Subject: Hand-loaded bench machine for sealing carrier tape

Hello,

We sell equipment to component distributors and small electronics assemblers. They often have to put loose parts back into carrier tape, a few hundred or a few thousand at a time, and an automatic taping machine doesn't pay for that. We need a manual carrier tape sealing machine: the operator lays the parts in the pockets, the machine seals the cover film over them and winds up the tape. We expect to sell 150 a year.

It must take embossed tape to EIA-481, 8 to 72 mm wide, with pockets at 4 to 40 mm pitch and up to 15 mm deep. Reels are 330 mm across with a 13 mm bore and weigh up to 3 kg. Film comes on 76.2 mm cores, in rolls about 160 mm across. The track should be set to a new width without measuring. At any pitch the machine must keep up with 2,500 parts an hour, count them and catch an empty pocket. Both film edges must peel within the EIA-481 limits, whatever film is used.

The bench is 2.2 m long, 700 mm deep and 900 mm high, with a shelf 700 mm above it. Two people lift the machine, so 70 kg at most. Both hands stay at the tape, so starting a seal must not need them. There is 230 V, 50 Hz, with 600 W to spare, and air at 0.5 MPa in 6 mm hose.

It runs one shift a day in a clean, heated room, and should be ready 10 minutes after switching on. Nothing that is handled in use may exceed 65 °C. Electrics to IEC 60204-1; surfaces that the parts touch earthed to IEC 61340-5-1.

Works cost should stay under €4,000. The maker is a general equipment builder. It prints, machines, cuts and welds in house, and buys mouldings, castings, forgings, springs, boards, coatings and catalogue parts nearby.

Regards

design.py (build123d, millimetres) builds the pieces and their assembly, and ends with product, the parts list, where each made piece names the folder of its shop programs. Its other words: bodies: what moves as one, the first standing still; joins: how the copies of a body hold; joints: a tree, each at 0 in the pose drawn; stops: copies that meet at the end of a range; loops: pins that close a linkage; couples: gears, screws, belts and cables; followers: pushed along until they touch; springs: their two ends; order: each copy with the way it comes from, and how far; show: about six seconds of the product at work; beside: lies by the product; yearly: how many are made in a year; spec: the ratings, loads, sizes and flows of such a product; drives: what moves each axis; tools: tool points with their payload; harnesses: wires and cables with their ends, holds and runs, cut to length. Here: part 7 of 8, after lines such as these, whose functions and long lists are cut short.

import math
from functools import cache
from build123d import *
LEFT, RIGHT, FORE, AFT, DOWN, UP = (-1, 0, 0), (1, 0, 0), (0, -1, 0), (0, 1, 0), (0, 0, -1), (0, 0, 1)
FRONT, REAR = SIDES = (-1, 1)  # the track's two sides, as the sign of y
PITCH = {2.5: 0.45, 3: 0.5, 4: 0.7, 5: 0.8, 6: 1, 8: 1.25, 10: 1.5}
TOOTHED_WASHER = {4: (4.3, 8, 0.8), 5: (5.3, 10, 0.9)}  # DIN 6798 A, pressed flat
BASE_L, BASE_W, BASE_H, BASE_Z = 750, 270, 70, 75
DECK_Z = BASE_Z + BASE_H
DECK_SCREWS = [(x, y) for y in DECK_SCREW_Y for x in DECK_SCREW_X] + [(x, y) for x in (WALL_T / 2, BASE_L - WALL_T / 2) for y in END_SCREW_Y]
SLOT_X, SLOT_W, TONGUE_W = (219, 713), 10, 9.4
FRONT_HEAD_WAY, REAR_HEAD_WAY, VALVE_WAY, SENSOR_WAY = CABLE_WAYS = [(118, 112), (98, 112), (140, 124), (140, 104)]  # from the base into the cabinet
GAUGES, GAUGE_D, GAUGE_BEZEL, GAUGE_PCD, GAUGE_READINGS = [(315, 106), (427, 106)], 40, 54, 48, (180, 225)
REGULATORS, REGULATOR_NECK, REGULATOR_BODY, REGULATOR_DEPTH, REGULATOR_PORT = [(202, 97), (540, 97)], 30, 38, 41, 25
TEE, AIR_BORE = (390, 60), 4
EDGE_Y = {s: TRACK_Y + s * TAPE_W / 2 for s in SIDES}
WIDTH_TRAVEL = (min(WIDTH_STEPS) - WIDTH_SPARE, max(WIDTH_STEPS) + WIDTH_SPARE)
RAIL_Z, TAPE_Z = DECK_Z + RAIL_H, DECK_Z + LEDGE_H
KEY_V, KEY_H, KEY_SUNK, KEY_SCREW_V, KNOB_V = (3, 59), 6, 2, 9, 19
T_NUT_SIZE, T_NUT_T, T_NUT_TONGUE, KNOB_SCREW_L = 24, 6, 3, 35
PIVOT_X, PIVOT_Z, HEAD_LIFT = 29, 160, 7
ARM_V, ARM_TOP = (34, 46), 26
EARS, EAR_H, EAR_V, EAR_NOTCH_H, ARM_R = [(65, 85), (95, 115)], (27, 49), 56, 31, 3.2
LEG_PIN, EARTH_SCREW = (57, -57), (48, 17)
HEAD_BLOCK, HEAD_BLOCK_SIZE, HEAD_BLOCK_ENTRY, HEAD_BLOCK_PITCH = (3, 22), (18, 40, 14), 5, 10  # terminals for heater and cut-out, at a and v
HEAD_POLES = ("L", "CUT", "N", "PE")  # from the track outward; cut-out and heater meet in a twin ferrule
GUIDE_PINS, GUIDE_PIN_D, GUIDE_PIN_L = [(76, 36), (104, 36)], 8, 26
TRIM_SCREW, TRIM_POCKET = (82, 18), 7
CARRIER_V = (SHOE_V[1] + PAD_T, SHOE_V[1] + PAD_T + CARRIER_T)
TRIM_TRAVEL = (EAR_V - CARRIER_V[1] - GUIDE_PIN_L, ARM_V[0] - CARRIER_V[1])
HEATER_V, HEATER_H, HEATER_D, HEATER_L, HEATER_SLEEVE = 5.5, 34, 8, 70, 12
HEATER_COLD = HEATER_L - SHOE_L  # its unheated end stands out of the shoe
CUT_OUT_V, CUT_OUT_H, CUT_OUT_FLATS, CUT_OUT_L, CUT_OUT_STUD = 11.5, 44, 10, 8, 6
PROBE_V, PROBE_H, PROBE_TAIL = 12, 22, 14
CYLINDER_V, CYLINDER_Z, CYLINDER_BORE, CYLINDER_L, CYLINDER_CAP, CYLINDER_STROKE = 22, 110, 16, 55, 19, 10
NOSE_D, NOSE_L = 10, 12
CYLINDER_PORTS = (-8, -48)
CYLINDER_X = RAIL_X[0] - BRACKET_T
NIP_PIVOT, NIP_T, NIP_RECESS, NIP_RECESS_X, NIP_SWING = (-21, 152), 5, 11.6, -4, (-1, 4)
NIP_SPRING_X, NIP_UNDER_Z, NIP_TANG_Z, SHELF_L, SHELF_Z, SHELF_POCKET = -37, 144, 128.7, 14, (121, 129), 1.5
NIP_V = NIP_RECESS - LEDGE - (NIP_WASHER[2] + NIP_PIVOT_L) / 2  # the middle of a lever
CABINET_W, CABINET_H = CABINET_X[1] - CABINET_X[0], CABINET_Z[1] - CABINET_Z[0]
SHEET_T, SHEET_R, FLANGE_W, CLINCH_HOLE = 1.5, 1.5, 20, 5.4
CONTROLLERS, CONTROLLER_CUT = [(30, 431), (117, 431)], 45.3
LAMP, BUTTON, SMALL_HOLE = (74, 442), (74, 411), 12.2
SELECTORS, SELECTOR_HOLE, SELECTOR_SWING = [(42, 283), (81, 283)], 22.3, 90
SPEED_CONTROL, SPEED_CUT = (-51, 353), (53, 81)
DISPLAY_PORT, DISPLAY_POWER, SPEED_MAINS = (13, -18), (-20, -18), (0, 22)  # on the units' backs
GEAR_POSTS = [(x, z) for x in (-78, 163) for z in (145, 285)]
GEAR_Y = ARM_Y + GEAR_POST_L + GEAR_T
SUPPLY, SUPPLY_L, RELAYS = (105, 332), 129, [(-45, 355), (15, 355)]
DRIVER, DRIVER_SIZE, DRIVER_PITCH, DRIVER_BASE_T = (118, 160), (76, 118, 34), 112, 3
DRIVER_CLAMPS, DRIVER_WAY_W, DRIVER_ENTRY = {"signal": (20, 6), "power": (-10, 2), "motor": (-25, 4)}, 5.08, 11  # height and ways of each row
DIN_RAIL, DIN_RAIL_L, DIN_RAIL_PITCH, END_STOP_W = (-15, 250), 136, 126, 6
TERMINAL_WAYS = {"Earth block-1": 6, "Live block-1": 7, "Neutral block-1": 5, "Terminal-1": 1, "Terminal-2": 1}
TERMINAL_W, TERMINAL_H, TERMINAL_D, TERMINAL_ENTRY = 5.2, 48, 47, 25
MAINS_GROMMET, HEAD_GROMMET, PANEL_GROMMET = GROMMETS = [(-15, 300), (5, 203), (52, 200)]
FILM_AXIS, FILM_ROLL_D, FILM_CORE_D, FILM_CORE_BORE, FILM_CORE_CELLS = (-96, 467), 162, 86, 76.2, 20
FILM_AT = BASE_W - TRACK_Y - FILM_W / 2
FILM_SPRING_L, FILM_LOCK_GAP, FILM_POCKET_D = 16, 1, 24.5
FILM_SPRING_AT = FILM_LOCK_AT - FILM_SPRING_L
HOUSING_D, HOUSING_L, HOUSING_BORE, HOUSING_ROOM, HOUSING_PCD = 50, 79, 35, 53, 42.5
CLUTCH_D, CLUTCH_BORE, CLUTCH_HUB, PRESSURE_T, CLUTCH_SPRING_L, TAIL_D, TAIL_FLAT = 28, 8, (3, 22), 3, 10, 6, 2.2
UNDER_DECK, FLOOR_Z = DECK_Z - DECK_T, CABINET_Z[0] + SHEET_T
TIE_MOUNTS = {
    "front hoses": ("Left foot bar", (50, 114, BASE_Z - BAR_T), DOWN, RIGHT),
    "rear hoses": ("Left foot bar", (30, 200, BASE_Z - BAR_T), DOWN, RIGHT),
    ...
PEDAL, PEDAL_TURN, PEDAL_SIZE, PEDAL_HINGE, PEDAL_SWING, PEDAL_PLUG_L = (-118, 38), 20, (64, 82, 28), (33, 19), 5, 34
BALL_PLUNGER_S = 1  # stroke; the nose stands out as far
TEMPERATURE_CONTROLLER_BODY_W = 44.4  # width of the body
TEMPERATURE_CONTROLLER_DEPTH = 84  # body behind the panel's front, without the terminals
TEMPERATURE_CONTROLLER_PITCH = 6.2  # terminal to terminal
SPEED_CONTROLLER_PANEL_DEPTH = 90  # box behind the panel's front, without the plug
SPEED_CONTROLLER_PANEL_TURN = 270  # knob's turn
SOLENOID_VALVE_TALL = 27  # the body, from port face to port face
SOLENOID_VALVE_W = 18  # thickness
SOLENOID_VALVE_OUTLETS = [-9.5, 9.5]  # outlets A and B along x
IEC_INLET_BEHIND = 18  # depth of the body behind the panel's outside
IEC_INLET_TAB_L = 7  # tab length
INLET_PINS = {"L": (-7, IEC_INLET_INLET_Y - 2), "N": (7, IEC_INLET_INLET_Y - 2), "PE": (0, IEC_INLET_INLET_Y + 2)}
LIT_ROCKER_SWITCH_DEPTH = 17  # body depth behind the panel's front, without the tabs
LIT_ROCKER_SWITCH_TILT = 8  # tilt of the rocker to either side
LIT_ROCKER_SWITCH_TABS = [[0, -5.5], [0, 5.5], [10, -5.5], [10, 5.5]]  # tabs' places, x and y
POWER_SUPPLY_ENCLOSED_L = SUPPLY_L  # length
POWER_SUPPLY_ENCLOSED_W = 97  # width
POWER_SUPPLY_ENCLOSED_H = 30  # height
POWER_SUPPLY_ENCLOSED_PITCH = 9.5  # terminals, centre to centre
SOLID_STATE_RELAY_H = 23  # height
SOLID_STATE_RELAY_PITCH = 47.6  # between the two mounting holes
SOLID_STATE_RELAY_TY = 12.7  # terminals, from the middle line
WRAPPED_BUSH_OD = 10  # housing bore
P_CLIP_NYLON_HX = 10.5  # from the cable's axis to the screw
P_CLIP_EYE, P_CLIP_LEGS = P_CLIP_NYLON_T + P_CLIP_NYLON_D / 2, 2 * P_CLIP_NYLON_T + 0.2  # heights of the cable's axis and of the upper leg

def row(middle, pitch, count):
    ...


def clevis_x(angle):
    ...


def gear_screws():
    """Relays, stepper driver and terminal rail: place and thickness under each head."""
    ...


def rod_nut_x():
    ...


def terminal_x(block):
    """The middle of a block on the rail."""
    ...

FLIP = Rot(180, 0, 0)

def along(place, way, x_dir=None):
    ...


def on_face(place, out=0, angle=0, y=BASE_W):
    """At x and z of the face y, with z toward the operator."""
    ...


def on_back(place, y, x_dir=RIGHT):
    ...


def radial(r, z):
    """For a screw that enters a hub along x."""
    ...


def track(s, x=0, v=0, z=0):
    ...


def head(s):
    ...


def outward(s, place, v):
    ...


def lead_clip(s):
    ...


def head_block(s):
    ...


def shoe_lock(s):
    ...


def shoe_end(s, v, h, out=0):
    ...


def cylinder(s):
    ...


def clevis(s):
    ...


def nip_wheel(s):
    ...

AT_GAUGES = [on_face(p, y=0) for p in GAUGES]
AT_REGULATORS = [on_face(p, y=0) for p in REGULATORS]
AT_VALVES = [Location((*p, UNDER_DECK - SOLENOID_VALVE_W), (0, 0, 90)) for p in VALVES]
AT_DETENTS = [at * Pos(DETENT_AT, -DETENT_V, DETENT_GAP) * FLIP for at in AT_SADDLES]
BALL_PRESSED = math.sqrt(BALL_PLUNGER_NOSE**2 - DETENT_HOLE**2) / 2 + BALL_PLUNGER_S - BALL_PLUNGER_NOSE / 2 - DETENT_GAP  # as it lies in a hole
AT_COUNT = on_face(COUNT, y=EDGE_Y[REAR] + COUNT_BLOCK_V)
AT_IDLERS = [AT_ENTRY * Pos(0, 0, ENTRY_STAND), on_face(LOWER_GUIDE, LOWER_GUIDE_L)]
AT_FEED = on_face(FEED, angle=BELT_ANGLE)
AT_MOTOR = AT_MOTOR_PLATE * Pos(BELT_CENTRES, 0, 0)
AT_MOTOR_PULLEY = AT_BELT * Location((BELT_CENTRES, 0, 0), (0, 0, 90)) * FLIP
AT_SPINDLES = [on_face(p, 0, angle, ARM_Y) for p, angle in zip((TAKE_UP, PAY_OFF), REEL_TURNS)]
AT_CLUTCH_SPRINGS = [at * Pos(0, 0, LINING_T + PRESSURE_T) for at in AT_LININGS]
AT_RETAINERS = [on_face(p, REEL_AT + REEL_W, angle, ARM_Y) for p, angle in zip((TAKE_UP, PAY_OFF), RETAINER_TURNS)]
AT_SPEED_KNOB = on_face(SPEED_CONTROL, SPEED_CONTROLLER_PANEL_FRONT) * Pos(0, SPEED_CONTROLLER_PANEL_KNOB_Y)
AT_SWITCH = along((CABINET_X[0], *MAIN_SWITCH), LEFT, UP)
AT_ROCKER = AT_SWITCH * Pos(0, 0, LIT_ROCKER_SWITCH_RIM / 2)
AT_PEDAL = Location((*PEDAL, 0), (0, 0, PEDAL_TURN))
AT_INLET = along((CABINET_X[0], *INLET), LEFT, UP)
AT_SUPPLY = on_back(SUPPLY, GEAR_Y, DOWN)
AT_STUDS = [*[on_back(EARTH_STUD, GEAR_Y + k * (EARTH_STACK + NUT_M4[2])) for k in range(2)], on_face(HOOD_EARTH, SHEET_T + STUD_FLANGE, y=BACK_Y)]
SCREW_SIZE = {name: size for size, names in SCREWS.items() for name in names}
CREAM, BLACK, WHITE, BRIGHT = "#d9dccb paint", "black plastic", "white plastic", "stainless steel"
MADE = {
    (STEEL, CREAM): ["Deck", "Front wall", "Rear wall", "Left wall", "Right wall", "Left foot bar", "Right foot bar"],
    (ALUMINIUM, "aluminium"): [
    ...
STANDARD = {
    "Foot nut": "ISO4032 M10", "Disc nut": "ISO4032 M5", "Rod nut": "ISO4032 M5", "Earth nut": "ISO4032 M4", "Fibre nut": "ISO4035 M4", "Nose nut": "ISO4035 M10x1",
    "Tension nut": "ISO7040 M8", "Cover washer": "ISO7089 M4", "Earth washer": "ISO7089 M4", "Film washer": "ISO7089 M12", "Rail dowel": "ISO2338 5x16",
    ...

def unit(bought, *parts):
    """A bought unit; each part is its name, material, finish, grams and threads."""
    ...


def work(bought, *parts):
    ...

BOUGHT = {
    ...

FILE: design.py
    **unit("polyamide edge protector for 8 mm plate, cut to 75", ("Window edging", "PA66", "#d9dccb plastic", 1.7)),
    **unit("self-adhesive cable tie mount 19 x 19", ("Tie mount", "PA66", WHITE, 0.9)),
    **work("tape reel 330 x 32, EIA-481", ("Reel", "polystyrene", "#1a4280 plastic", 330)),
    **work("embossed carrier tape 32 mm, EIA-481", ("Carrier tape", "polystyrene", BLACK, 24)),
    **work("wound carrier tape 32 mm, filled and sealed", ("Sealed tape roll", "polystyrene", "#24282c plastic", 60)),
    **work("wound carrier tape 32 mm, empty", ("Empty tape roll", "polystyrene", BLACK, 190)),
    **work("heat-seal cover tape 25.5 mm", ("Cover film", "PET", "clear", 4)),
    **work("roll of cover tape 25.5 mm on a 3 inch core", ("Film roll", "PET", "#c9a874 plastic", 480), ("Film core", "ABS", "#d6c496 plastic", 24)),
}
PIECES = {
    **{name: {"folder": name.lower().replace(" ", "_").replace("-", "_"), "material": material, "finish": finish} for (material, finish), names in MADE.items() for name in names},
    **{name: {"bought": size} for name, size in {**SCREW_SIZE, **STANDARD}.items()},
    **BOUGHT,
}
for name in ("Feed belt", "Feed circlip", "Spindle circlip", "Grommet", "Hood grommet", "Floor grommet", "Carrier tape", "Cover film", "Lead clip", "Pedal cable clip", "Window edging"):
    PIECES[name]["flexible"] = True
for name in ("Hood screw", "Back screw", "Rating plate screw", "Roller end screw", "Pin wheel screw", "Shoe screw", "Bracket screw", "Sensor bracket screw", "Speed controller screw"):
    PIECES[name]["finish"] = BRIGHT
PIECES["Head earth screw"]["finish"] = "brass"


# Motion

def nth(k, *names):
    return [f"{name}-{k}" for name in names]


def one(*names):
    return nth(1, *names)


def every(count, *names):
    return [f"{name}-{k + 1}" for name in names for k in range(count)]


def share(k, count, *names):
    """The k-th set of count copies."""
    return [f"{name}-{(k - 1) * count + i + 1}" for name in names for i in range(count)]


def point(at, place=(0, 0, 0)):
    return [round(v, 3) for v in (at * Pos(*place)).position]


def heading(at, way=UP):
    return [round(v, 5) for v in (at * Pos(*way)).position - at.position]


def joint(name, kind, on, at, axis, **more):
    """It moves the body of the same name."""
    return {"name": name, "type": kind, "on": on, "moves": name, "at": point(at), "axis": list(axis), **more}


SEAL_STROKE = round(clevis_x(0) - clevis_x(HEAD_LIFT), 2)
TRIM_TURNS = [-360 * v / PITCH[4] for v in reversed(TRIM_TRAVEL)]
KNOB_TURNS = 360 * (UNDER_DECK + T_NUT_TONGUE - RAIL_Z + KNOB_SCREW_L) / PITCH[6]
LOCK_TURNS = 360 * (GUIDE_PINS[0][0] - WRAPPED_BUSH_OD / 2 - EARS[0][0]) / PITCH[4]
HEADS = [(1, FRONT, "front", "width"), (2, REAR, "rear", "frame")]

bodies = {
    "frame": one("Deck"),
    "width": [*one("Front rail", "Anvil", "Loading plate", "Tape cover", "Cover top screw", "Cover front screw", "Pivot stud", "Pivot clip", "Front cylinder bracket",
                   "Cylinder body", "Nose nut", "Return spring", "Nip pivot", "Nip washer", "Nip spring", "Pivot wave washer", "Edge guide", "Seal guide", "Seal guide screw"),
              *every(2, "Rail key", "Key screw", "T-nut", "Anvil screw", "Loading plate screw", "Cover washer", "Bracket screw", "Cylinder fitting"),
              *every(2, "Slide carriage", "Saddle", "Ball plunger body"), *every(4, "Saddle screw"), *every(8, "Carriage screw")],
    "feed": [*one("Feed shaft", "Feed circlip", "Roller core", "Roller tyre", "Roller set screw", "Roller washer", "Roller end screw", "Roller pulley", "Roller pulley set screw"),
             *every(2, "Feed bearing inner")],
    "feed motor": one("Feed motor shaft", "Motor pulley", "Motor pulley set screw"),
    "count wheel": [*one("Count shaft", "Pin wheel", "Pin wheel cap", "Pin wheel screw", "Slotted disc"), *every(2, "Disc nut", "Count bearing inner")],
    "take-up": one("Take-up motor shaft", "Clutch hub", "Clutch set screw"),
    "film roll": [*one("Film hub", "Film sleeve", "Film core", "Film roll", "Film flange", "Outer film flange"), *every(5, "Flange screw")],
    "entry roller": nth(1, "Guide roller"),
    "film roller": nth(2, "Guide roller"),
    "pedal": one("Pedal treadle"),
    "speed knob": one("Speed knob"),
    "start button": one("Start button"),
    "main switch": one("Main rocker"),
}
joints = [
    joint("width", "slide", "frame", track(FRONT, SLOT_X[0], KNOB_V, DECK_Z), AFT, range=list(WIDTH_TRAVEL), after={"clamp 1": 180, "clamp 2": 180}, holds_by=one("T-nut", "Deck")),
    joint("feed", "hinge", "frame", AT_FEED, AFT),
    joint("feed motor", "hinge", "frame", AT_MOTOR, AFT),
    joint("count wheel", "hinge", "frame", AT_COUNT, AFT),
    joint("take-up", "hinge", "frame", AT_SPINDLES[0], FORE),
    joint("film roll", "hinge", "frame", on_face(FILM_AXIS, FILM_AT), FORE, holds_by=one("Felt washer", "Film hub")),
    joint("entry roller", "hinge", "frame", AT_IDLERS[0], AFT),
    joint("film roller", "hinge", "frame", AT_IDLERS[1], AFT),
    joint("pedal", "hinge", "frame", AT_PEDAL * Pos(0, *PEDAL_HINGE), heading(AT_PEDAL, RIGHT), range=[0, PEDAL_SWING], holds_by=one("Pedal base", "Pedal treadle")),  # its own spring returns it
    joint("speed knob", "hinge", "frame", AT_SPEED_KNOB, AFT, range=[0, SPEED_CONTROLLER_PANEL_TURN], holds_by=one("Speed controller", "Speed knob")),
    joint("start button", "slide", "frame", on_face(BUTTON), AFT, range=[0, 1.5], holds_by=one("Button body", "Start button")),  # its own spring returns it
    joint("main switch", "hinge", "frame", AT_ROCKER, heading(AT_ROCKER, AFT), range=[-2 * LIT_ROCKER_SWITCH_TILT, 0], holds_by=one("Main switch", "Main rocker")),
]
stops = [{"joint": "width", "at": end, "between": one("Rail key", "Deck")} for end in WIDTH_TRAVEL]
couples = [{"follows": "feed motor", "drive": "feed", "between": one("Motor pulley", "Roller pulley"), "belt": "Feed belt-1"}]
followers = [{"joint": f"detent {k}", "between": [f"Ball plunger ball-{k}", "Deck-1"], "toward": -1} for k in (1, 2)]
loops = []
springs = [{"copy": "Film spring-1", "from": ["frame", point(on_face(FILM_AXIS, FILM_SPRING_AT))], "to": ["frame", point(on_face(FILM_AXIS, FILM_SPRING_AT + FILM_SPRING_L))]}]
drives = [
    {"joint": "feed", "by": one("Feed motor caps", "Feed motor shaft"), "rated": 1.3, "peak": 2, "speed": 360, "brake": False},
    {"joint": "take-up", "by": one("Take-up motor", "Take-up motor shaft"), "rated": 1, "peak": 1.3, "speed": 210, "brake": False},
]
joins = [
    [*one("Roller tyre", "Roller core"), "overmould"], [*one("Feed circlip", "Feed shaft"), "snap"],
    [*one("Hood left side", "Hood roof"), "weld"],
    [*one("Main switch", "Hood left side"), "snap"], [*one("Mains inlet", "Hood left side"), "snap"],
    [*one("Mains plug", "Mains inlet"), "press"],  # the plug holds by its contacts, and pulls out
    [*one("Film roll", "Film core"), "linked"],
    [*one("Felt washer", "Set collar"), "glue"], [*one("Window edging", "Deck"), "glue"], [*one("Laying pin", "Pin lug"), "press"],
    [*one("Display clamp", "Display case"), "snap"], [*one("Display screen", "Display case"), "glue"], [*one("Display foil", "Display case"), "glue"],
    [*one("Display keypad", "Display foil"), "glue"], [*one("Speed scale", "Speed controller"), "glue"],
    *[[f"Tie mount-{k + 1}", f"{base}-1", "glue"] for k, (base, *_) in enumerate(TIE_MOUNTS.values())],
    *[[copy, "Terminal rail-1", "snap"] for copy in (*TERMINAL_WAYS, *every(2, "End stop"))], [*one("Fibre amplifier", "Amplifier rail"), "snap"],
    *[[copy, "Amplifier shelf-1", "press"] for copy in every(2, "Shelf clinch nut")], [*one("Hood stud", "Hood left side"), "weld"],
    *[[copy, "Front plate-1", "snap"] for copy in every(len(CABLE_WAYS), "Cabinet bush")], [*one("Deck bush", "Deck"), "snap"],
    *[[copy, "Gear plate-1", "press"] for copy in every(4, "Board standoff") + every(len(gear_screws()), "Gear clinch nut")],
    *[[copy, "Deck-1", "press"] for copy in every(2, "Rail dowel")],
    *[[f"{edge} clinch nut-{k + 1}", f"{wall}-1", "press"] for edge in ("Front", "Back") for k, wall in enumerate(3 * ["Hood left side"] + 3 * ["Hood right side"] + 3 * ["Hood roof"])],
    *[[f"Back clinch nut-{k}", "Cabinet floor-1", "press"] for k in (10, 11)],
    *[[copy, f"{place} shaft-1", "press"] for place in ("Count", "Feed") for copy in every(2, f"{place} bearing inner")],
    *[[copy, housing, "glue"] for place, housing in (("Count", "Count block-1"), ("Feed", "Feed boss-1")) for copy in every(2, f"{place} bearing outer")],
]

for k, s, side, rail_body in HEADS:
    arm, carrier, bracket = one(*[f"{side.title()} {name}" for name in ("head arm", "shoe carrier", "cylinder bracket")])
    ram, link, lift, slide, trim, lock, nip, wheel = [f"{side} {name}" for name in ("ram", "link", "head", "shoe", "trim", "shoe lock", "nip", "nip wheel")]
    leg_pin = head(s) * outward(s, LEG_PIN, CYLINDER_V)
    nip_spring, t_nut = track(s, NIP_SPRING_X, NIP_V), track(FRONT, SLOT_X[k - 1], KNOB_V, UNDER_DECK)
    bodies |= {
        ram: nth(k, "Cylinder rod", "Rod nut", "Clevis", "Clevis pin", "Clevis clip"),
        link: nth(k, "Link"),
        lift: [arm, *nth(k, "Inner pivot bush", "Outer pivot bush", "Head toothed washer", "Head spring washer", "Head earth screw", "Link stud", "Link clip",
                         "Trim spring", "Trim washer", "Lead clip", "Lead clip washer", "Lead clip screw", "Terminal plate", "Head terminal block", "Terminal lid"),
               *share(k, 2, "Inner guide bush", "Outer guide bush", "Terminal plate screw", "Terminal lid screw")],
        slide: [carrier, f"{side.title()} shoe-1", *share(k, 2, "Guide pin", "Shoe spring washer", "Shoe screw", "Guard screw"), *nth(k, "Guide washer", "Guide screw"),
                *nth(k, "Insulating pad", "Seal bar", "Seal bar pin", "Heater", "Heater sleeve", "Heater set screw", "Thermocouple", "Thermal cut-out", "Head guard")],
        trim: nth(k, "Trim screw", "Trim nut"),
        lock: nth(k, "Shoe lock screw", "Shoe lock tip"),
        nip: nth(k, "Nip lever", "Nip axle", "Nip bearing inner"),
        wheel: nth(k, "Nip bearing outer", "Nip wheel"),
        f"clamp {k}": nth(k, "Clamp knob"),
        f"detent {k}": nth(k, "Ball plunger ball"),
        f"{side} pressure": nth(k, "Regulator knob"),
        f"{side} heat": nth(k, "Selector handle", "Selector pointer"),
    }
    joints += [
        joint(ram, "slide", rail_body, cylinder(s), RIGHT, range=[SEAL_STROKE, 0]),
        joint(link, "hinge", ram, clevis(s), AFT),
        joint(lift, "hinge", rail_body, head(s) * outward(s, (0, 0), sum(ARM_V) / 2), AFT),
        joint(slide, "slide", lift, head(s) * outward(s, GUIDE_PINS[0], ARM_V[0]), (0, s, 0), range=list(TRIM_TRAVEL)),
        joint(trim, "hinge", lift, head(s) * outward(s, TRIM_SCREW, ARM_V[1]), (0, s, 0), range=TRIM_TURNS, after={lock: 180}, holds_by=[f"Trim screw-{k}", arm]),
        joint(lock, "screw", lift, shoe_lock(s), heading(shoe_lock(s)), pitch=PITCH[4], range=[0, LOCK_TURNS], comes_out=True),
        joint(nip, "hinge", rail_body, track(s) * outward(s, NIP_PIVOT, NIP_V), FORE, range=list(NIP_SWING)),  # without tape the wheel lies on the roller
        joint(wheel, "hinge", nip, nip_wheel(s), FORE),
        joint(f"clamp {k}", "screw", "width", t_nut, UP, pitch=PITCH[6], range=[0, KNOB_TURNS], comes_out=True),
        joint(f"detent {k}", "slide", "width", AT_DETENTS[k - 1], UP, range=[-BALL_PRESSED, BALL_PLUNGER_S - BALL_PRESSED]),
        joint(f"{side} pressure", "hinge", "frame", AT_REGULATORS[k - 1], AFT, holds_by=nth(k, "Regulator body", "Regulator knob")),  # about six turns, and pushed in to lock
        joint(f"{side} heat", "hinge", "frame", on_face(SELECTORS[k - 1]), AFT, range=[-SELECTOR_SWING, 0], holds_by=nth(k, "Selector head", "Selector handle")),
    ]
    loops.append({"between": [link, lift], "at": point(leg_pin), "axis": list(AFT)})
    couples.append({"follows": slide, "drive": trim, "ratio": -PITCH[4] / 360, "between": [carrier, f"Trim screw-{k}"]})
    stops.append({"joint": nip, "at": NIP_SWING[1], "between": [f"Nip lever-{k}", bracket]})
    springs += [
        {"copy": f"Return spring-{k}", "from": [rail_body, point(cylinder(s), (0, 0, NOSE_L))], "to": [ram, point(cylinder(s), (0, 0, rod_nut_x() - CYLINDER_X))]},
        {"copy": f"Trim spring-{k}", "from": [slide, point(head(s) * outward(s, TRIM_SCREW, CARRIER_V[1]))], "to": [lift, point(head(s) * outward(s, TRIM_SCREW, ARM_V[0] + TRIM_POCKET))]},
        {"copy": f"Nip spring-{k}", "from": [rail_body, point(nip_spring, (0, 0, SHELF_Z[1] - SHELF_POCKET))], "to": [nip, point(nip_spring, (0, 0, NIP_UNDER_Z))]},
    ]
    drives.append({"joint": ram, "by": nth(k, "Cylinder body", "Cylinder rod"), "rated": 72, "peak": 108, "speed": 100, "brake": False})  # pulling, at 4 and 6 bar
    joins += [
        *[[copy, arm, "press"] for copy in nth(k, "Inner pivot bush", "Outer pivot bush") + share(k, 2, "Inner guide bush", "Outer guide bush")],
        *[[copy, carrier, "press"] for copy in share(k, 2, "Guide pin")], [*nth(k, "Nip bearing outer", "Nip wheel"), "glue"],
        [*nth(k, "Nip axle", "Nip lever"), "press"], [*nth(k, "Nip bearing inner", "Nip axle"), "press"],
        [*nth(k, "Pivot clip", "Pivot stud"), "snap"], [*nth(k, "Link clip", "Link stud"), "snap"], [*nth(k, "Clevis clip", "Clevis pin"), "snap"],
        [f"Roller clip-{k}", one("Entry post", "Lower guide post")[k - 1], "snap"],
        [*nth(k, "Controller digits", "Temperature controller"), "glue"],  # the digits are lamps behind the unit's own face
        [*nth(k, "Controller clamp", "Temperature controller"), "snap"],
        [*nth(k, "Gauge dial", "Gauge case"), "press"], [*nth(k, "Gauge glass", "Gauge case"), "press"],
        [*nth(k, "Gauge pointer", "Gauge dial"), "press"],  # it turns on the gauge's own movement
    ]

REELS = [(1, "take-up reel", "take-up", "Take-up spindle-1", "Sealed tape roll-1", "Clutch hub-1"), (2, "supply reel", "frame", "Supply spindle-1", "Empty tape roll-1", "Cranked arm-1")]
for k, reel, on, shaft, roll, rubs in REELS:
    bodies[reel] = [shaft, roll, *share(k, 2, "Spindle bearing inner"),
                    *nth(k, "Spindle circlip", "Clutch lining", "Pressure plate", "Clutch spring", "Tension washer", "Tension nut", "Reel back disc", "Back disc set screw", "Drive pin",
                         "Reel", "Reel retainer", "Retainer screw")]
    joints.append(joint(reel, "hinge", on, AT_SPINDLES[k - 1] * Pos(0, 0, HOUSING_ROOM), FORE, holds_by=[f"Clutch lining-{k}", rubs]))
    springs.append({"copy": f"Clutch spring-{k}", "from": [reel, point(AT_CLUTCH_SPRINGS[k - 1])], "to": [reel, point(AT_CLUTCH_SPRINGS[k - 1], (0, 0, CLUTCH_SPRING_L))]})
    joins += [
        *[[copy, f"Spindle housing-{k}", "glue"] for copy in share(k, 2, "Spindle bearing outer")], *[[copy, shaft, "press"] for copy in share(k, 2, "Spindle bearing inner")],
        [f"Spindle circlip-{k}", shaft, "snap"], [*nth(k, "Clutch lining", "Pressure plate"), "glue"], [*nth(k, "Drive pin", "Reel back disc"), "press"],
        [roll, f"Reel-{k}", "linked"],
    ]


# Order of assembly

def put(copies, way=None, travel=40):
    return {"put": copies, **({"from": list(way), "travel": travel} if way else {})}


def each(copies, way, travel=40):
    return [put([copy], way, travel) for copy in copies]


def group(name, steps, way, travel):
    """Built on the bench, then fitted."""
    return [{"group": name, "steps": steps}, put([f"@{name}"], way, travel)]


def tie_mount(name):
    return f"Tie mount-{list(TIE_MOUNTS).index(name) + 1}"


def stick(*bases):
    return [put([tie_mount(name)], face, 80) for name, (base, _, face, _) in TIE_MOUNTS.items() if base in bases]


def bearing(place, k, way, travel=20):
    return put(nth(k, f"{place} bearing outer", f"{place} bearing inner"), way, travel)


def shaft_steps(place, k, shaft, housing):
    """Each bearing is pressed on by its inner ring; the outer rings slide into the housing."""
    return [put([shaft]), bearing(place, 2 * k - 1, AFT, 90), put([housing], AFT, 90), bearing(place, 2 * k, AFT, 70)]


def earth_steps(k, fastener, way):
    return each([*nth(k, "Earth toothed washer", "Earth washer", "Earth spring washer"), fastener], way, 20)


def clinch_steps(k):
    return [put(share(k, 3, "Front clinch nut"), AFT, 10), put(share(k, 3, "Back clinch nut"), FORE, 10)]


def rail_steps(k, s, side):
    inward, wall = (0, -s, 0), one("Seal guide", "Seal guide screw") if s == FRONT else []
    return [
        put(one(f"{side} rail")), put(nth(k, "Anvil"), UP), *each(wall, UP), put(share(k, 2, "Anvil screw"), UP), put(nth(k, "Pivot stud"), (0, s, 0)),
        put(nth(k, "Nip washer"), inward), put([f"@{side} nip"], inward), put(nth(k, "Nip pivot"), inward), put(nth(k, "Nip spring"), DOWN),
        put(one(f"{side} cylinder bracket"), DOWN, 60), put(share(k, 2, "Bracket screw"), LEFT),
        put(nth(k, "Cylinder body", "Cylinder rod"), LEFT, 70), *each(nth(k, "Nose nut", "Return spring", "Rod nut", "Clevis"), RIGHT, 60),
        put(nth(k, "Link"), RIGHT), put(nth(k, "Clevis pin"), AFT), put(nth(k, "Clevis clip"), LEFT, 8), put(share(k, 2, "Cylinder fitting"), DOWN),
    ]


def nip_steps(k, s):
    return [put(nth(k, "Nip axle")), bearing("Nip", k, (0, s, 0)), put(nth(k, "Nip lever"), (0, s, 0)), put(nth(k, "Nip wheel"), (0, -s, 0))]


def head_steps(k, s, side):
    out, inward, up, down, left = (0, s, 0), (0, -s, 0), *[heading(head(s), way) for way in (UP, DOWN, LEFT)]
    return [
        put(one(f"{side} shoe")), put(nth(k, "Seal bar"), down), put(nth(k, "Seal bar pin"), inward), *each(nth(k, "Thermal cut-out", "Thermocouple"), left),
        put(nth(k, "Heater", "Heater sleeve"), left, 70), put(nth(k, "Heater set screw"), up), put(nth(k, "Insulating pad"), out), put([f"@{side} carrier"], out),
        put(share(k, 2, "Shoe spring washer"), out), put(share(k, 2, "Shoe screw"), out), put(nth(k, "Trim spring"), out), put([f"@{side} arm"], out),
        *each(nth(k, "Guide washer", "Guide screw"), out), put(nth(k, "Shoe lock screw", "Shoe lock tip"), left, 15),
        *each(nth(k, "Outer pivot bush", "Head toothed washer", "Head spring washer", "Head earth screw"), out), *each(nth(k, "Inner pivot bush", "Link stud"), inward),
        put(nth(k, "Head guard"), up), put(share(k, 2, "Guard screw"), up), *each(nth(k, "Lead clip", "Lead clip washer", "Lead clip screw", "Terminal plate"), up),
        put(share(k, 2, "Terminal plate screw"), up),
    ]


def spindle_steps(k, shaft):
    return [
        *shaft_steps("Spindle", k, shaft, f"Spindle housing-{k}"),
        *each(nth(k, "Spindle circlip", "Tension nut", "Tension washer", "Clutch spring", "Pressure plate", "Clutch lining"), AFT, 60),
    ]


order = [
    put(one("Deck")), *each(one("Front wall", "Rear wall", "Left wall", "Right wall"), DOWN, 80), put(every(len(DECK_SCREWS), "Deck screw"), UP),
    put(one("Rating plate"), FORE), put(every(4, "Rating plate screw"), FORE), *earth_steps(6, "Earth screw-3", FORE), *earth_steps(7, "Earth screw-4", DOWN),
    *stick("Rear wall", "Deck"), put(one("Deck bush"), UP), put(one("Window edging"), (1, 1, 0), 15), put(one("Air tee"), DOWN, 80), put(one("Tee screw"), DOWN, 80),
    put(one("Filter head", "Filter bowl"), AFT), put(every(2, "Filter screw"), AFT, 60), put(nth(1, "Filter fitting"), LEFT), put(nth(2, "Filter fitting"), RIGHT),
]
for k, s, side, _ in HEADS:
    order += [
        put(nth(k, "Gauge case", "Gauge dial", "Gauge pointer", "Gauge glass"), FORE), put(share(k, 3, "Gauge screw"), FORE), put(nth(k, "Gauge fitting"), AFT, 20),
        *group(f"{side} regulator", [put(nth(k, "Regulator body", "Regulator knob")), put(nth(2 * k - 1, "Regulator fitting"), LEFT, 20),
                                     put(nth(2 * k, "Regulator fitting"), RIGHT, 20), put(nth(k, "Gauge port fitting"), AFT, 20)], AFT, 60),
        put(nth(k, "Regulator nut"), FORE, 50),
        *group(f"{side} valve", [put(nth(k, "Valve body", "Valve ends", "Valve coil")), put(share(k, 2, "Valve outlet fitting"), LEFT, 20),
                                 put(nth(k, "Valve inlet fitting"), RIGHT), put(share(k, 2, "Silencer"), RIGHT)], DOWN, 80),
        put(share(k, 2, "Valve screw"), DOWN, 80),
        {"group": f"{side.title()} nip", "steps": nip_steps(k, s)},
        {"group": f"{side} rail", "steps": rail_steps(k, s, side.title())},
        {"group": f"{side.title()} carrier", "steps": [put(one(f"{side.title()} shoe carrier")), put(share(k, 2, "Guide pin"), (0, s, 0))]},
        {"group": f"{side.title()} arm", "steps": [
            put(one(f"{side.title()} head arm")), put(share(k, 2, "Inner guide bush"), (0, -s, 0)), put(share(k, 2, "Outer guide bush"), (0, s, 0)),
            *each(nth(k, "Trim washer", "Trim screw"), (0, s, 0)), put(nth(k, "Trim nut"), (0, -s, 0))]},
        {"group": f"{side} sealing head", "steps": head_steps(k, s, side.title())},
    ]
order += [
    {"group": "counter", "steps": [
        *shaft_steps("Count", 1, *one("Count shaft", "Count block")), *each(one("Pin wheel", "Pin wheel cap", "Pin wheel screw"), FORE, 80),
        *each(["Disc nut-1", "Slotted disc-1", "Disc nut-2"], AFT)]},
    {"group": "rear track", "steps": [put(["@rear rail"]), put(["@counter"], UP), put(every(2, "Count block screw"), DOWN)]},
    put(one("Fork sensor"), UP), put(every(2, "Fork screw"), UP),
    {"put": ["@rear track"], "path": [[-100, 0, 0], [0, 0, 90]]}, put(every(2, "Rail dowel"), DOWN, 80), put(every(4, "Rail screw"), DOWN, 80),
    {"put": ["@front rail"], "path": [[-100, 0, 0], [0, 0, 90]]}, put(every(2, "Rail key"), DOWN, 80), put(every(2, "Key screw"), DOWN, 80),
    put(every(2, "T-nut"), DOWN, 80), put(one("Edge guide"), UP), put(every(2, "Clamp knob"), UP),
]
for k, s, side, _ in HEADS:
    order += [
        {"put": [f"@{side} sealing head"], "path": [[0, 20 * s, 0], [0, 0, 90]]}, put(nth(k, "Pivot wave washer"), (0, s, 0), 10),
        put(nth(k, "Pivot clip"), LEFT, 15), put(nth(k, "Link clip"), LEFT, 12),
    ]
for k in (1, 2):
    screws = share(k, 4, "Slide screw")
    order += [
        put(nth(k, "Slide rail", "Slide carriage"), UP),
        *[{**put(pair, UP), "aside": {f"Slide carriage-{k}": [0, shift, 0]}} for pair, shift in zip((screws[2:], screws[:2]), WIDTH_TRAVEL)],
        put(nth(k, "Saddle"), UP), put(share(k, 4, "Carriage screw"), UP), put(share(k, 2, "Saddle screw"), FORE), put(nth(k, "Ball plunger body", "Ball plunger ball"), UP),
    ]
order += [
    put(every(2, "Loading plate"), UP), put(every(4, "Loading plate screw"), UP),
    *each(["Cover washer-1", "Cover washer-2"], FORE), put(one("Tape cover"), UP), put(one("Cover top screw"), UP), put(one("Cover front screw"), FORE),
    *group("pocket sensor", [put(one("Sensor bracket")), put(one("Fibre head"), UP), put(nth(1, "Fibre nut"), DOWN), put(nth(2, "Fibre nut"), UP)], UP, 50),
    put(one("Sensor bracket screw"), UP),
    *group("film layer", [put(one("Pin lug")), put(one("Laying pin"), FORE)], UP, 70), put(every(2, "Pin lug screw"), AFT),
    put(one("Entry lug"), AFT), put(every(2, "Lug screw"), AFT), *each(one("Entry post", "Guide roller"), FORE, 140), put(one("Roller clip"), LEFT, 12),
    *[{"group": f"foot {k}", "steps": [put(nth(k, "Levelling foot")), put(nth(k, "Foot nut"), UP)]} for k in (1, 2, 3, 4)],
    *group("left feet", [put(one("Left foot bar")), *stick("Left foot bar"), *each(["@foot 1", "@foot 2"], DOWN)], DOWN, 40), put(every(4, "Left bar screw"), DOWN, 22),
    *group("right feet", [put(one("Right foot bar")), *each(["@foot 3", "@foot 4"], DOWN)], DOWN, 40), put(every(2, "Right bar screw"), DOWN),

    *group("amplifier shelf", [put(one("Amplifier shelf")), put(every(2, "Shelf clinch nut"), DOWN)], AFT, 40), put(every(2, "Shelf screw"), AFT),
    put(one("Amplifier rail"), UP), put(every(2, "Amplifier rail screw"), UP),
    *group("floor", [put(one("Cabinet floor")), put(["Back clinch nut-10", "Back clinch nut-11"], FORE), put(one("Floor grommet"), UP), *stick("Cabinet floor")], UP, 40),
    put(every(2, "Floor bar screw"), UP),
    {"group": "feed bearings", "steps": [*shaft_steps("Feed", 1, *one("Feed shaft", "Feed boss")), put(one("Feed circlip"), AFT)]},
    {"group": "feed roller", "steps": [put(one("Roller core")), put(one("Roller tyre"), FORE, 130)]},
    {"group": "feed drive", "steps": [
        put(one("Motor plate")), put(one("Feed motor caps", "Feed motor stator", "Feed motor leads", "Feed motor shaft"), AFT), put(every(4, "Feed motor screw"), AFT, 70),
        put(one("Motor pulley"), FORE), put(one("Motor pulley set screw"), heading(AT_MOTOR_PULLEY, RIGHT))]},
    *group("panel", [
        put(one("Front plate")), put(["@feed bearings"], FORE), put(every(3, "Boss screw"), AFT),
        put(one("Take-up arm"), AFT), put(every(3, "Take-up arm screw"), FORE), *stick("Front plate", "Take-up arm"),
        put(one("Roller pulley"), AFT), put(one("Roller pulley set screw"), heading(AT_FEED, RIGHT), 20), put(every(3, "Motor post"), AFT), put(every(3, "Post screw"), FORE),
        put(["@feed drive"], AFT, 60), {"put": one("Feed belt"), "in_place": "wound"}, put(every(3, "Motor plate screw"), AFT),  # the belt is endless, and slipped over its pulleys
        *[put(nth(k, "Temperature controller", "Controller digits", "Controller terminals"), FORE, 100) for k in (1, 2)], put(every(2, "Controller clamp"), AFT, 100),
        put(one("Lamp body", "Lamp lens"), FORE), put(one("Button body", "Start button"), FORE), put(one("Lamp nut", "Button nut"), AFT),
        put(one("Display case", "Display foil", "Display screen", "Display keypad"), FORE, 60), put(one("Display clamp"), AFT, 100), *stick("Display case"),
        *[put(nth(k, "Selector head", "Selector handle", "Selector pointer"), FORE) for k in (1, 2)], put(every(2, "Selector nut"), AFT), put(every(2, "Selector contacts"), AFT),
        put(one("Speed controller", "Speed knob", "Speed controller switch", "Speed scale"), FORE, 130), put(every(2, "Speed controller screw"), FORE),
    ], UP, 200),
    put(every(4, "Front plate bolt"), AFT, 21), put(every(len(CABLE_WAYS), "Cabinet bush"), AFT, 20),
    put(["@feed roller"], FORE, 140), put(one("Roller set screw"), heading(AT_FEED, RIGHT), 20), *each(one("Roller washer", "Roller end screw"), FORE),
    put(every(2, "Floor screw"), AFT), put(every(4, "Gear post stud"), AFT), put(every(4, "Gear post"), AFT),
    *earth_steps(4, "Earth screw-1", FORE), *earth_steps(5, "Earth screw-2", AFT),
    *group("gear plate", [
        put(one("Gear plate")), put(every(len(gear_screws()), "Gear clinch nut"), FORE), put(every(4, "Board standoff"), FORE), *stick("Gear plate"), put(every(3, "Grommet"), AFT),
        put(one("Power supply", "Supply terminal cover"), AFT), put(every(4, "Supply screw"), FORE),
        *[put(nth(k, "Relay base", "Relay body", "Relay terminals", "Relay lamp"), AFT) for k in (1, 2)], put(one("Stepper driver", "Terminal rail"), AFT),
        put(every(len(gear_screws()), "Gear screw"), AFT), *stick("Stepper driver", "Power supply"), *each([*TERMINAL_WAYS, *every(2, "End stop")], AFT, 60),
        put(one("Earth stud"), FORE), *earth_steps(1, "Earth nut-1", AFT), *earth_steps(2, "Earth nut-2", AFT), put(one("Control board"), AFT), put(every(4, "Board screw"), AFT),
    ], AFT, 130),
    put(every(4, "Gear plate screw"), AFT), put(every(2, "Head terminal block"), UP), put(every(2, "Terminal lid"), UP), put(every(4, "Terminal lid screw"), heading(head(REAR))),
    put(one("Fibre amplifier"), UP),

    {"put": one("Film rod"), "path": [[0, -10.5, 0], [0, 0, 100]]}, *each(every(2, "Film collar"), FORE, 85), put(every(2, "Film collar set screw"), UP),
    *each(one("Lower guide post", "Upper guide post", "Film shaft"), FORE, 200), put(nth(2, "Guide roller"), FORE, 140), put(nth(2, "Roller clip"), LEFT, 12),
    *each(every(3, "Set collar"), FORE, 160), put(every(3, "Collar set screw"), UP), *each(one("Guide knob", "Felt washer"), FORE, 160),
    *group("film spool", [put(one("Film hub")), put(one("Film flange"), AFT), put(every(3, "Flange screw"), AFT)], FORE, 140),
    put(one("Film core", "Film roll"), FORE, 140),
    *group("film cheek", [put(one("Film sleeve")), put(one("Outer film flange"), AFT), put(every(5, "Flange screw")[3:], AFT)], FORE, 120),
    *each(one("Film washer", "Film spring", "Film lock"), FORE, 70), put(one("Film lock screw"), RIGHT),
    put(one("Level arm"), AFT), put(every(4, "Level arm bolt"), AFT), put(one("Cranked arm"), AFT), put(every(4, "Elbow screw"), FORE),
    {"group": "take-up drive", "steps": [
        put(one("Take-up motor", "Take-up motor shaft")), put(one("Clutch hub"), FORE), put(one("Clutch set screw"), heading(AT_SPINDLES[0], RIGHT))]},
]
for k, reel, _, shaft, roll, _ in REELS:
    order += [
        *group(f"{reel} spindle", spindle_steps(k, shaft), FORE, 40), put(share(k, 3, "Housing screw"), AFT),
        put(nth(k, "Reel back disc"), FORE, 220), put(nth(k, "Back disc set screw"), heading(AT_SPINDLES[k - 1], RIGHT)), put(nth(k, "Drive pin"), FORE),
        put(nth(k, "Reel"), FORE, 200), {"put": [roll], "in_place": "wound"},
        put(nth(k, "Reel retainer"), FORE, 160), put(nth(k, "Retainer screw"), heading(AT_RETAINERS[k - 1], RIGHT)),
    ]
order += [
    put(["@take-up drive"], AFT, 50), put(every(4, "Gear motor screw"), AFT, 130),
    *group("hood", [
        put(one("Hood roof")), put(one("Hood left side"), LEFT), *clinch_steps(1), *clinch_steps(3), put(one("Side clinch nut"), RIGHT, 10), put(one("Hood grommet"), FORE),
        put(one("Hood stud"), FORE, 20), *earth_steps(3, "Earth nut-3", FORE), *stick("Hood left side"), put(one("Pedal socket"), RIGHT), put(one("Socket nut"), LEFT),
    ], AFT, 260),
    {"put": every(3, "Hood screw"), "path": [[0, -25, 0], [-60, 0, 0]]}, {"put": share(3, 3, "Hood screw"), "path": [[0, -25, 0], [0, 0, 120]]},
    put(one("Main switch", "Main rocker"), LEFT), put(one("Mains inlet"), LEFT),
    {"group": "service side", "steps": [put(one("Hood right side")), *clinch_steps(2)]},
    {"put": ["@service side"], "path": [[FLANGE_W + 2, 0, 0], [0, 0, CABINET_H]]},
    {"put": share(2, 3, "Hood screw"), "path": [[0, -25, 0], [7, 0, 0], [0, 0, CABINET_H]]},
    put(one("Cabinet back"), AFT, 50), put(every(11, "Back screw"), AFT),
    put(one("Pedal base", "Pedal treadle"), FORE), put(one("Pedal plug", "Mains plug"), LEFT), *each(one("Pedal cable clip", "Pedal clip washer", "Pedal clip screw"), LEFT),
    {"put": one("Carrier tape"), "in_place": "threaded"}, {"put": one("Cover film"), "in_place": "threaded"},
]


# Hoses and leads

HOT_WIRE = "0.5 mm2 PTFE "


def tie(name, lift=8):
    _, place, face, run = TIE_MOUNTS[name]
    return {name: {"tie": tie_mount(name), "at": point(along(place, face), (0, 0, lift)), "along": list(run)}}


def post_tie(name, k, y, side):
    """Round a gear post and the bundle, which lies toward side, in x and z."""
    x, z = GEAR_POSTS[k - 1]
    return {name: {"tie": f"Gear post-{k}", "at": [x + 7 * side[0], y, z + 7 * side[1]], "along": list(AFT)}}


def end(copy, by, at, out=0, **more):
    """The line leaves along z."""
    return {"on": copy, "by": by, "at": point(at, (0, 0, out)), "out": heading(at), **more}


def mouth(copy, seat):
    return end(copy, "fitting", seat, 19)


def hose(start, finish):
    return {"kind": "orange PU hose 6x4", "d": 6, "colour": "orange", "from": start, "to": finish}


def air_line(name, start, finish, *way, lift=8):
    holds = {step: tie(step, lift)[step] for step in way if isinstance(step, str)}
    return {"name": name, "ends": {"a": start, "b": finish}, "holds": holds, "runs": [["a", *way, "b"]], "cables": [hose("a", "b")]}


def regulator_port(k, s):
    return mouth(f"Regulator fitting-{2 * k - (s < 0)}", AT_REGULATORS[k - 1] * along((s * REGULATOR_BODY / 2, 0, -REGULATOR_PORT), (s, 0, 0)))


def valve_inlet(k):
    return mouth(f"Valve inlet fitting-{k}", AT_VALVES[k - 1] * along((0, -SOLENOID_VALVE_TALL / 2, SOLENOID_VALVE_W / 2), FORE))


def tee_port(way):
    return end("Air tee-1", "fitting", along((TEE[0], TEE[1] + 10, UNDER_DECK - 7), way), 22)


def gauge_line(k, side, length):
    regulator, gauge = AT_REGULATORS[k - 1] * Pos(0, 0, -REGULATOR_DEPTH) * FLIP, AT_GAUGES[k - 1] * Pos(0, 0, -32) * FLIP
    return air_line(f"{side} gauge hose", mouth(f"Gauge port fitting-{k}", regulator), mouth(f"Gauge fitting-{k}", gauge), length, [(REGULATORS[k - 1][0] + GAUGES[k - 1][0]) / 2, 108, 103])


def cylinder_hoses(k, s, side, holds, middle, lengths):
    y = EDGE_Y[s] + s * CYLINDER_V
    ends = {}
    for i, name in enumerate(("seal", "lift")):
        ends[name] = mouth(f"Cylinder fitting-{2 * k - 1 + i}", cylinder(s) * radial(CYLINDER_CAP / 2, CYLINDER_PORTS[i]))
        ends[f"{name} valve"] = mouth(f"Valve outlet fitting-{2 * k - 1 + i}", AT_VALVES[k - 1] * along((SOLENOID_VALVE_OUTLETS[i], SOLENOID_VALVE_TALL / 2, SOLENOID_VALVE_W / 2), AFT))
    first, last = list(holds)[0], list(holds)[-1]
    runs = [["seal", lengths[0], [-30, y, 48], first], ["lift", lengths[1], [-55, y, 44], first], *middle, [last, lengths[2], "seal valve"], [last, lengths[3], "lift valve"]]
    return {"name": f"{side} cylinder hoses", "ends": ends, "holds": holds, "runs": runs, "cables": [hose(name, f"{name} valve") for name in ("seal", "lift")]}


def breakout(name, place, run):
    return {name: {"at": list(place), "along": list(run)}}


def through(place, y):
    return [place[0], y, place[1]]


def plug(ref, **more):
    return {"board": "Control board-1", "ref": ref, **more}


def ring(copy, at, way):
    return {"on": copy, "by": "ring M4", "at": point(at, (0, 0, TOOTHED_WASHER[4][2])), "out": list(way), "row": heading(at)}


def tabs(copy, by, at, depth, places, way):
    """The tabs behind a snap-in unit."""
    middle = [sum(v) / len(places) for v in zip(*places.values())]
    return end(copy, by, at * along((*middle, -depth), way), pins={name: point(at, (*p, -depth)) for name, p in places.items()})


def clamps(block, side, shift=0):
    """A block's upper or lower row of clamps; shift counts ways from its middle."""
    place = (terminal_x(block) + shift * TERMINAL_W, GEAR_Y + TERMINAL_ENTRY, DIN_RAIL[1])
    return end(block, "ferrule", along(place, side), TERMINAL_H / 2, row=list(RIGHT), pitch=TERMINAL_W)


def supply_clamps(first, count):
    """The row is L, N, earth, two minus and two plus."""
    y = 3 - POWER_SUPPLY_ENCLOSED_W / 2 + (first + count / 2) * POWER_SUPPLY_ENCLOSED_PITCH
    at = AT_SUPPLY * along((POWER_SUPPLY_ENCLOSED_L / 2 - 5, y, POWER_SUPPLY_ENCLOSED_H - 11.5), RIGHT)
    return end("Power supply-1", "ferrule", at, row=heading(AT_SUPPLY, AFT), pitch=POWER_SUPPLY_ENCLOSED_PITCH)


def relay_clamps(k, side):
    """The load's clamps point down, the control's up."""
    at = along(through(RELAYS[k - 1], GEAR_Y + SOLID_STATE_RELAY_H - 7), side)
    return end(f"Relay terminals-{k}", "ferrule", at, SOLID_STATE_RELAY_PITCH / 2 + 4, row=list(RIGHT), pitch=2 * SOLID_STATE_RELAY_TY)


def controller_clamps(k, column, shift):
    """shift counts ways from the middle of the column."""
    x, z = CONTROLLERS[k - 1]
    at = on_back((x + column * (TEMPERATURE_CONTROLLER_BODY_W - 9) / 2, z + shift * TEMPERATURE_CONTROLLER_PITCH), BASE_W + TEMPERATURE_CONTROLLER_DEPTH - 2)
    return end(f"Controller terminals-{k}", "screw", at, row=list(UP), pitch=TEMPERATURE_CONTROLLER_PITCH)


def driver_clamps(name):
    at = along((DRIVER[0], GEAR_Y + DRIVER_ENTRY, DRIVER[1] + DRIVER_CLAMPS[name][0]), LEFT)
    return end("Stepper driver-1", "ferrule", at, DRIVER_SIZE[0] / 2, row=list(UP), pitch=DRIVER_WAY_W)


def cable(kind, d, start, finish, cores, amps=0.02):
    return {"kind": kind, "d": d, "from": start, "to": finish, "cores": [[net, str(a), str(b), colour, amps] for net, a, b, colour in cores]}


def sensor_cable(start, finish, signal):
    return cable("3x0.14 cable", 3.5, start, finish, [("+24V", 1, 1, "brown"), (signal, 2, 2, "black"), ("GND", 3, 3, "blue")], 0.035)


def mains_loom():
    live, neutral, earth, heat = [f"0.75 mm2 {colour}" for colour in ("brown", "blue", "green-yellow", "red")]
    ends = {
        "inlet": tabs("Mains inlet-1", "solder", AT_INLET, IEC_INLET_BEHIND + IEC_INLET_TAB_L - 2, {name: (x, y + 2) for name, (x, y) in INLET_PINS.items()}, AFT),
        "switch": tabs("Main switch-1", "spade 6.3", AT_SWITCH, LIT_ROCKER_SWITCH_DEPTH + 2, dict(zip(("L1", "N1", "L2", "N2"), LIT_ROCKER_SWITCH_TABS)), DOWN),
        "stud": ring("Earth stud-1", AT_STUDS[0], DOWN), "onward": ring("Earth stud-1", AT_STUDS[1], DOWN),
        "earth": clamps("Earth block-1", UP, -0.5), "live": clamps("Live block-1", UP), "neutral": clamps("Neutral block-1", UP),
        "supply": supply_clamps(0, 3),
        "speed": end("Speed controller-1", "ferrule", on_face(SPEED_CONTROL) * Pos(*SPEED_MAINS, 0) * FLIP, SPEED_CONTROLLER_PANEL_DEPTH + 8, row=list(RIGHT), pitch=7.5),
    }
    holds = tie("mains left", 10) | tie("mains right", 10) | tie("mains front", 9) | tie("mains top", 9) | tie("mains side", 9) | tie("supply feed") | post_tie("post", 2, 362, (-1, 1))
    holds |= breakout("behind", through(MAINS_GROMMET, GEAR_Y + 5), AFT) | breakout("before", through(MAINS_GROMMET, GEAR_Y - 15), AFT)
    runs = [
        {"via": ["inlet", 78, "post", 102, [-90, 392, 272], "mains side"], "cover": "sleeve"},
        {"via": ["switch", 150, [-58, 335, 256], [-68, 385, 256], "mains side"], "cover": "sleeve"}, {"via": ["mains side", 75, [-14, 384, 280], "before"], "cover": "sleeve"},
        ["stud", 72, [-73, 423, 305], "mains left"], ["onward", 64, [-73, 429, 305], "mains left"], ["earth", 38, "mains left"], ["live", 62, "mains left"], ["mains left", 35, "behind"],
        ["neutral", 48, "mains right"], ["mains right", 37, "behind"],
        {"via": ["mains right", 125, [50, 430, 285], [60, 428, 250], "supply feed", 50, "supply"], "cover": "sleeve"},
        ["behind", 20, "before"], {"via": ["before", 75, "mains front"], "cover": "spiral"}, ["mains front", 65, "speed"],
    ]
    wires = [
        ["L IN", "inlet.L", "switch.L1", live, 2], ["N IN", "inlet.N", "switch.N1", neutral, 2], ["PE", "inlet.PE", "stud.1", earth],
        ["L", "switch.L2", "live.1", live, 2], ["N", "switch.N2", "neutral.1", neutral, 2], ["PE", "onward.1", "earth.1", earth],
    ]
    for n, (name, amps) in enumerate((("supply", 0.55), ("speed", 0.15)), 2):
        wires += [["L", f"live.{n}", f"{name}.1", live, amps], ["N", f"neutral.{n}", f"{name}.2", neutral, amps], ["PE", f"earth.{n}", f"{name}.3", earth]]
    for (k, _, side, _), near, way, lengths in zip(HEADS, ("mains left", "mains right"), ([95], [70, "mains top", 100]), ((110, 38, 40), (140, 38, 56))):
        controller, selector, relay, heater = [f"{side} {name}" for name in ("controller", "selector", "relay", "heat")]
        ends |= {
            controller: controller_clamps(k, -1, -1), relay: relay_clamps(k, DOWN), heater: clamps(f"Terminal-{k}", UP),
            selector: end(f"Selector contacts-{k}", "ferrule", on_back(SELECTORS[k - 1], BASE_W + 45), row=list(UP), pitch=30),
        }
        runs += [{"via": ["mains front", *way, controller], "cover": "sleeve"}, {"via": ["before", lengths[0], selector], "cover": "sleeve"},
                 [near, lengths[1], relay], ["mains right", lengths[2], heater]]
        wires += [
            ["L", f"live.{3 + k}", f"{controller}.1", live, 0.02], ["N", f"neutral.{3 + k}", f"{controller}.2", neutral, 0.02], ["L", f"live.{5 + k}", f"{selector}.1", live, 0.7],
            [f"ON{k}", f"{selector}.2", f"{controller}.3", heat, 0.7], [f"SAFE{k}", f"{controller}.4", f"{relay}.1", heat, 0.7], [f"HEAT{k}", f"{relay}.2", f"{heater}.1", heat, 0.7],
        ]
    return {"name": "Mains loom", "after": "Gear plate screw-1", "ends": ends, "holds": holds, "runs": runs, "wires": wires}


def block_clamps(k, s, way, poles):
    """Those poles of a head's terminal block, on the side that faces way."""
    x, ys = way[0] * HEAD_BLOCK_SIZE[0] / 2, dict(zip(HEAD_POLES, row(0, s * HEAD_BLOCK_PITCH, len(HEAD_POLES))))
    at = head_block(s) * along((x, sum(ys[pole] for pole in poles) / len(poles), HEAD_BLOCK_ENTRY), way)
    return end(f"Head terminal block-{k}", "ferrule", at, pins={pole: point(head_block(s), (x, ys[pole], HEAD_BLOCK_ENTRY)) for pole in poles})


def shoe_leads(k, s, side):
    """The heater's and the cut-out's own leads, which end on the head."""
    return {
        "name": f"{side} shoe leads", "after": f"Head terminal block-{k}",
        "ends": {"heater": end(f"Heater sleeve-{k}", "lead", shoe_end(s, HEATER_V, HEATER_H, HEATER_COLD), HEATER_SLEEVE),
                 "cut-out": end(f"Thermal cut-out-{k}", "lead", shoe_end(s, CUT_OUT_V, CUT_OUT_H), CUT_OUT_L), "block": block_clamps(k, s, RIGHT, HEAD_POLES)},
        "runs": [{"via": [*way, "block"], "cover": "pink sleeve"} for way in (("heater", 31), ("cut-out", 37, point(head(s), (30, s * 19, 42))))],
        "wires": [[f"HEAT{k}", "block.L", "cut-out.1", HOT_WIRE + "red", 0.7], [f"CUT{k}", "cut-out.2", "block.CUT", HOT_WIRE + "red", 0.7],
                  [f"CUT{k}", "block.CUT", "heater.1", HOT_WIRE + "red", 0.7], ["N", "block.N", "heater.2", HOT_WIRE + "blue", 0.7], ["PE", "block.PE", "heater.3", HOT_WIRE + "green-yellow"]],
    }

def head_leads(k, s, side, bond, holds, tails, runs):
    """Mains, thermocouple and earth of one head; bond is a part of the frame that is earthed on the way."""
    earth = "0.75 mm2 silicone green-yellow"
    ways = {"block": (34, [(-22, 26, 26)]), "probe": (80, [(0, 16, 19), (-22, 24, 17)]), "arm": (100, [(39, 40, 31), (33, 28, 22), (-16, 26, 19)])}
    return {
        "name": f"{side} head leads", "after": f"Head terminal block-{k}",
        "ends": {"block": block_clamps(k, s, LEFT, ("L", "N", "PE")),
                 "probe": end(f"Thermocouple-{k}", "lead", shoe_end(s, PROBE_V, PROBE_H), PROBE_TAIL),
                 "arm": end(f"Head earth screw-{k}", "ring M5", head(s) * along((EARTH_SCREW[0], s * ARM_V[1], EARTH_SCREW[1]), (-1, 0, 1)), row=[0, s, 0]),
                 "bond": bond, "input": controller_clamps(k, 1, -2), "live": clamps(f"Terminal-{k}", DOWN),
                 "neutral": clamps("Neutral block-1", DOWN, -s), "earth": clamps("Earth block-1", DOWN, 1.5 * s)},
        "holds": {"clip": {"by": f"Lead clip-{k}", "at": point(lead_clip(s), (-P_CLIP_NYLON_HX, 0, P_CLIP_EYE)), "along": [0, s, 0]}, **holds,
                  **breakout("fan", (HEAD_GROMMET[0] - 4 * s, GEAR_Y + 5, HEAD_GROMMET[1]), AFT)},
        "runs": [*[{"via": [name, length, *[point(head(s), (a, s * v, h)) for a, v, h in way], "clip"], "cover": "pink sleeve"} for name, (length, way) in ways.items()],
                 *runs, ["fan", tails[0], [HEAD_GROMMET[0] + 10, GEAR_Y + 20 + 3 * s, HEAD_GROMMET[1] - 3], "live"], ["fan", tails[1], "neutral"], ["fan", tails[2], "earth"]],
        "wires": [[f"HEAT{k}", "live.1", "block.L", HOT_WIRE + "red", 0.7], ["N", "neutral.1", "block.N", HOT_WIRE + "blue", 0.7],
                  ["PE", "earth.1", "block.PE", HOT_WIRE + "green-yellow"], ["PE", "earth.2", "arm.1", earth], ["PE", "earth.3", "bond.1", earth]],
        "cables": [cable("2x0.08 screened PTFE thermocouple cable", 2.2, "input", "probe", [(f"K{k}+", 1, 1, "green"), (f"K{k}-", 2, 2, "white")], 0.001)],
    }


def relay_lead(k, side, holds, *way):
    return {"name": f"{side} relay lead", "after": "Gear plate screw-1", "ends": {"controller": controller_clamps(k, 1, 2), "relay": relay_clamps(k, UP)},
            "holds": holds, "runs": [{"via": ["controller", *way, "relay"], "cover": "sleeve"}],
            "wires": [[f"SSR{k}{pole}", f"controller.{n}", f"relay.{n}", f"0.25 mm2 {colour}", 0.015] for n, pole, colour in ((1, "+", "violet"), (2, "-", "grey"))]}
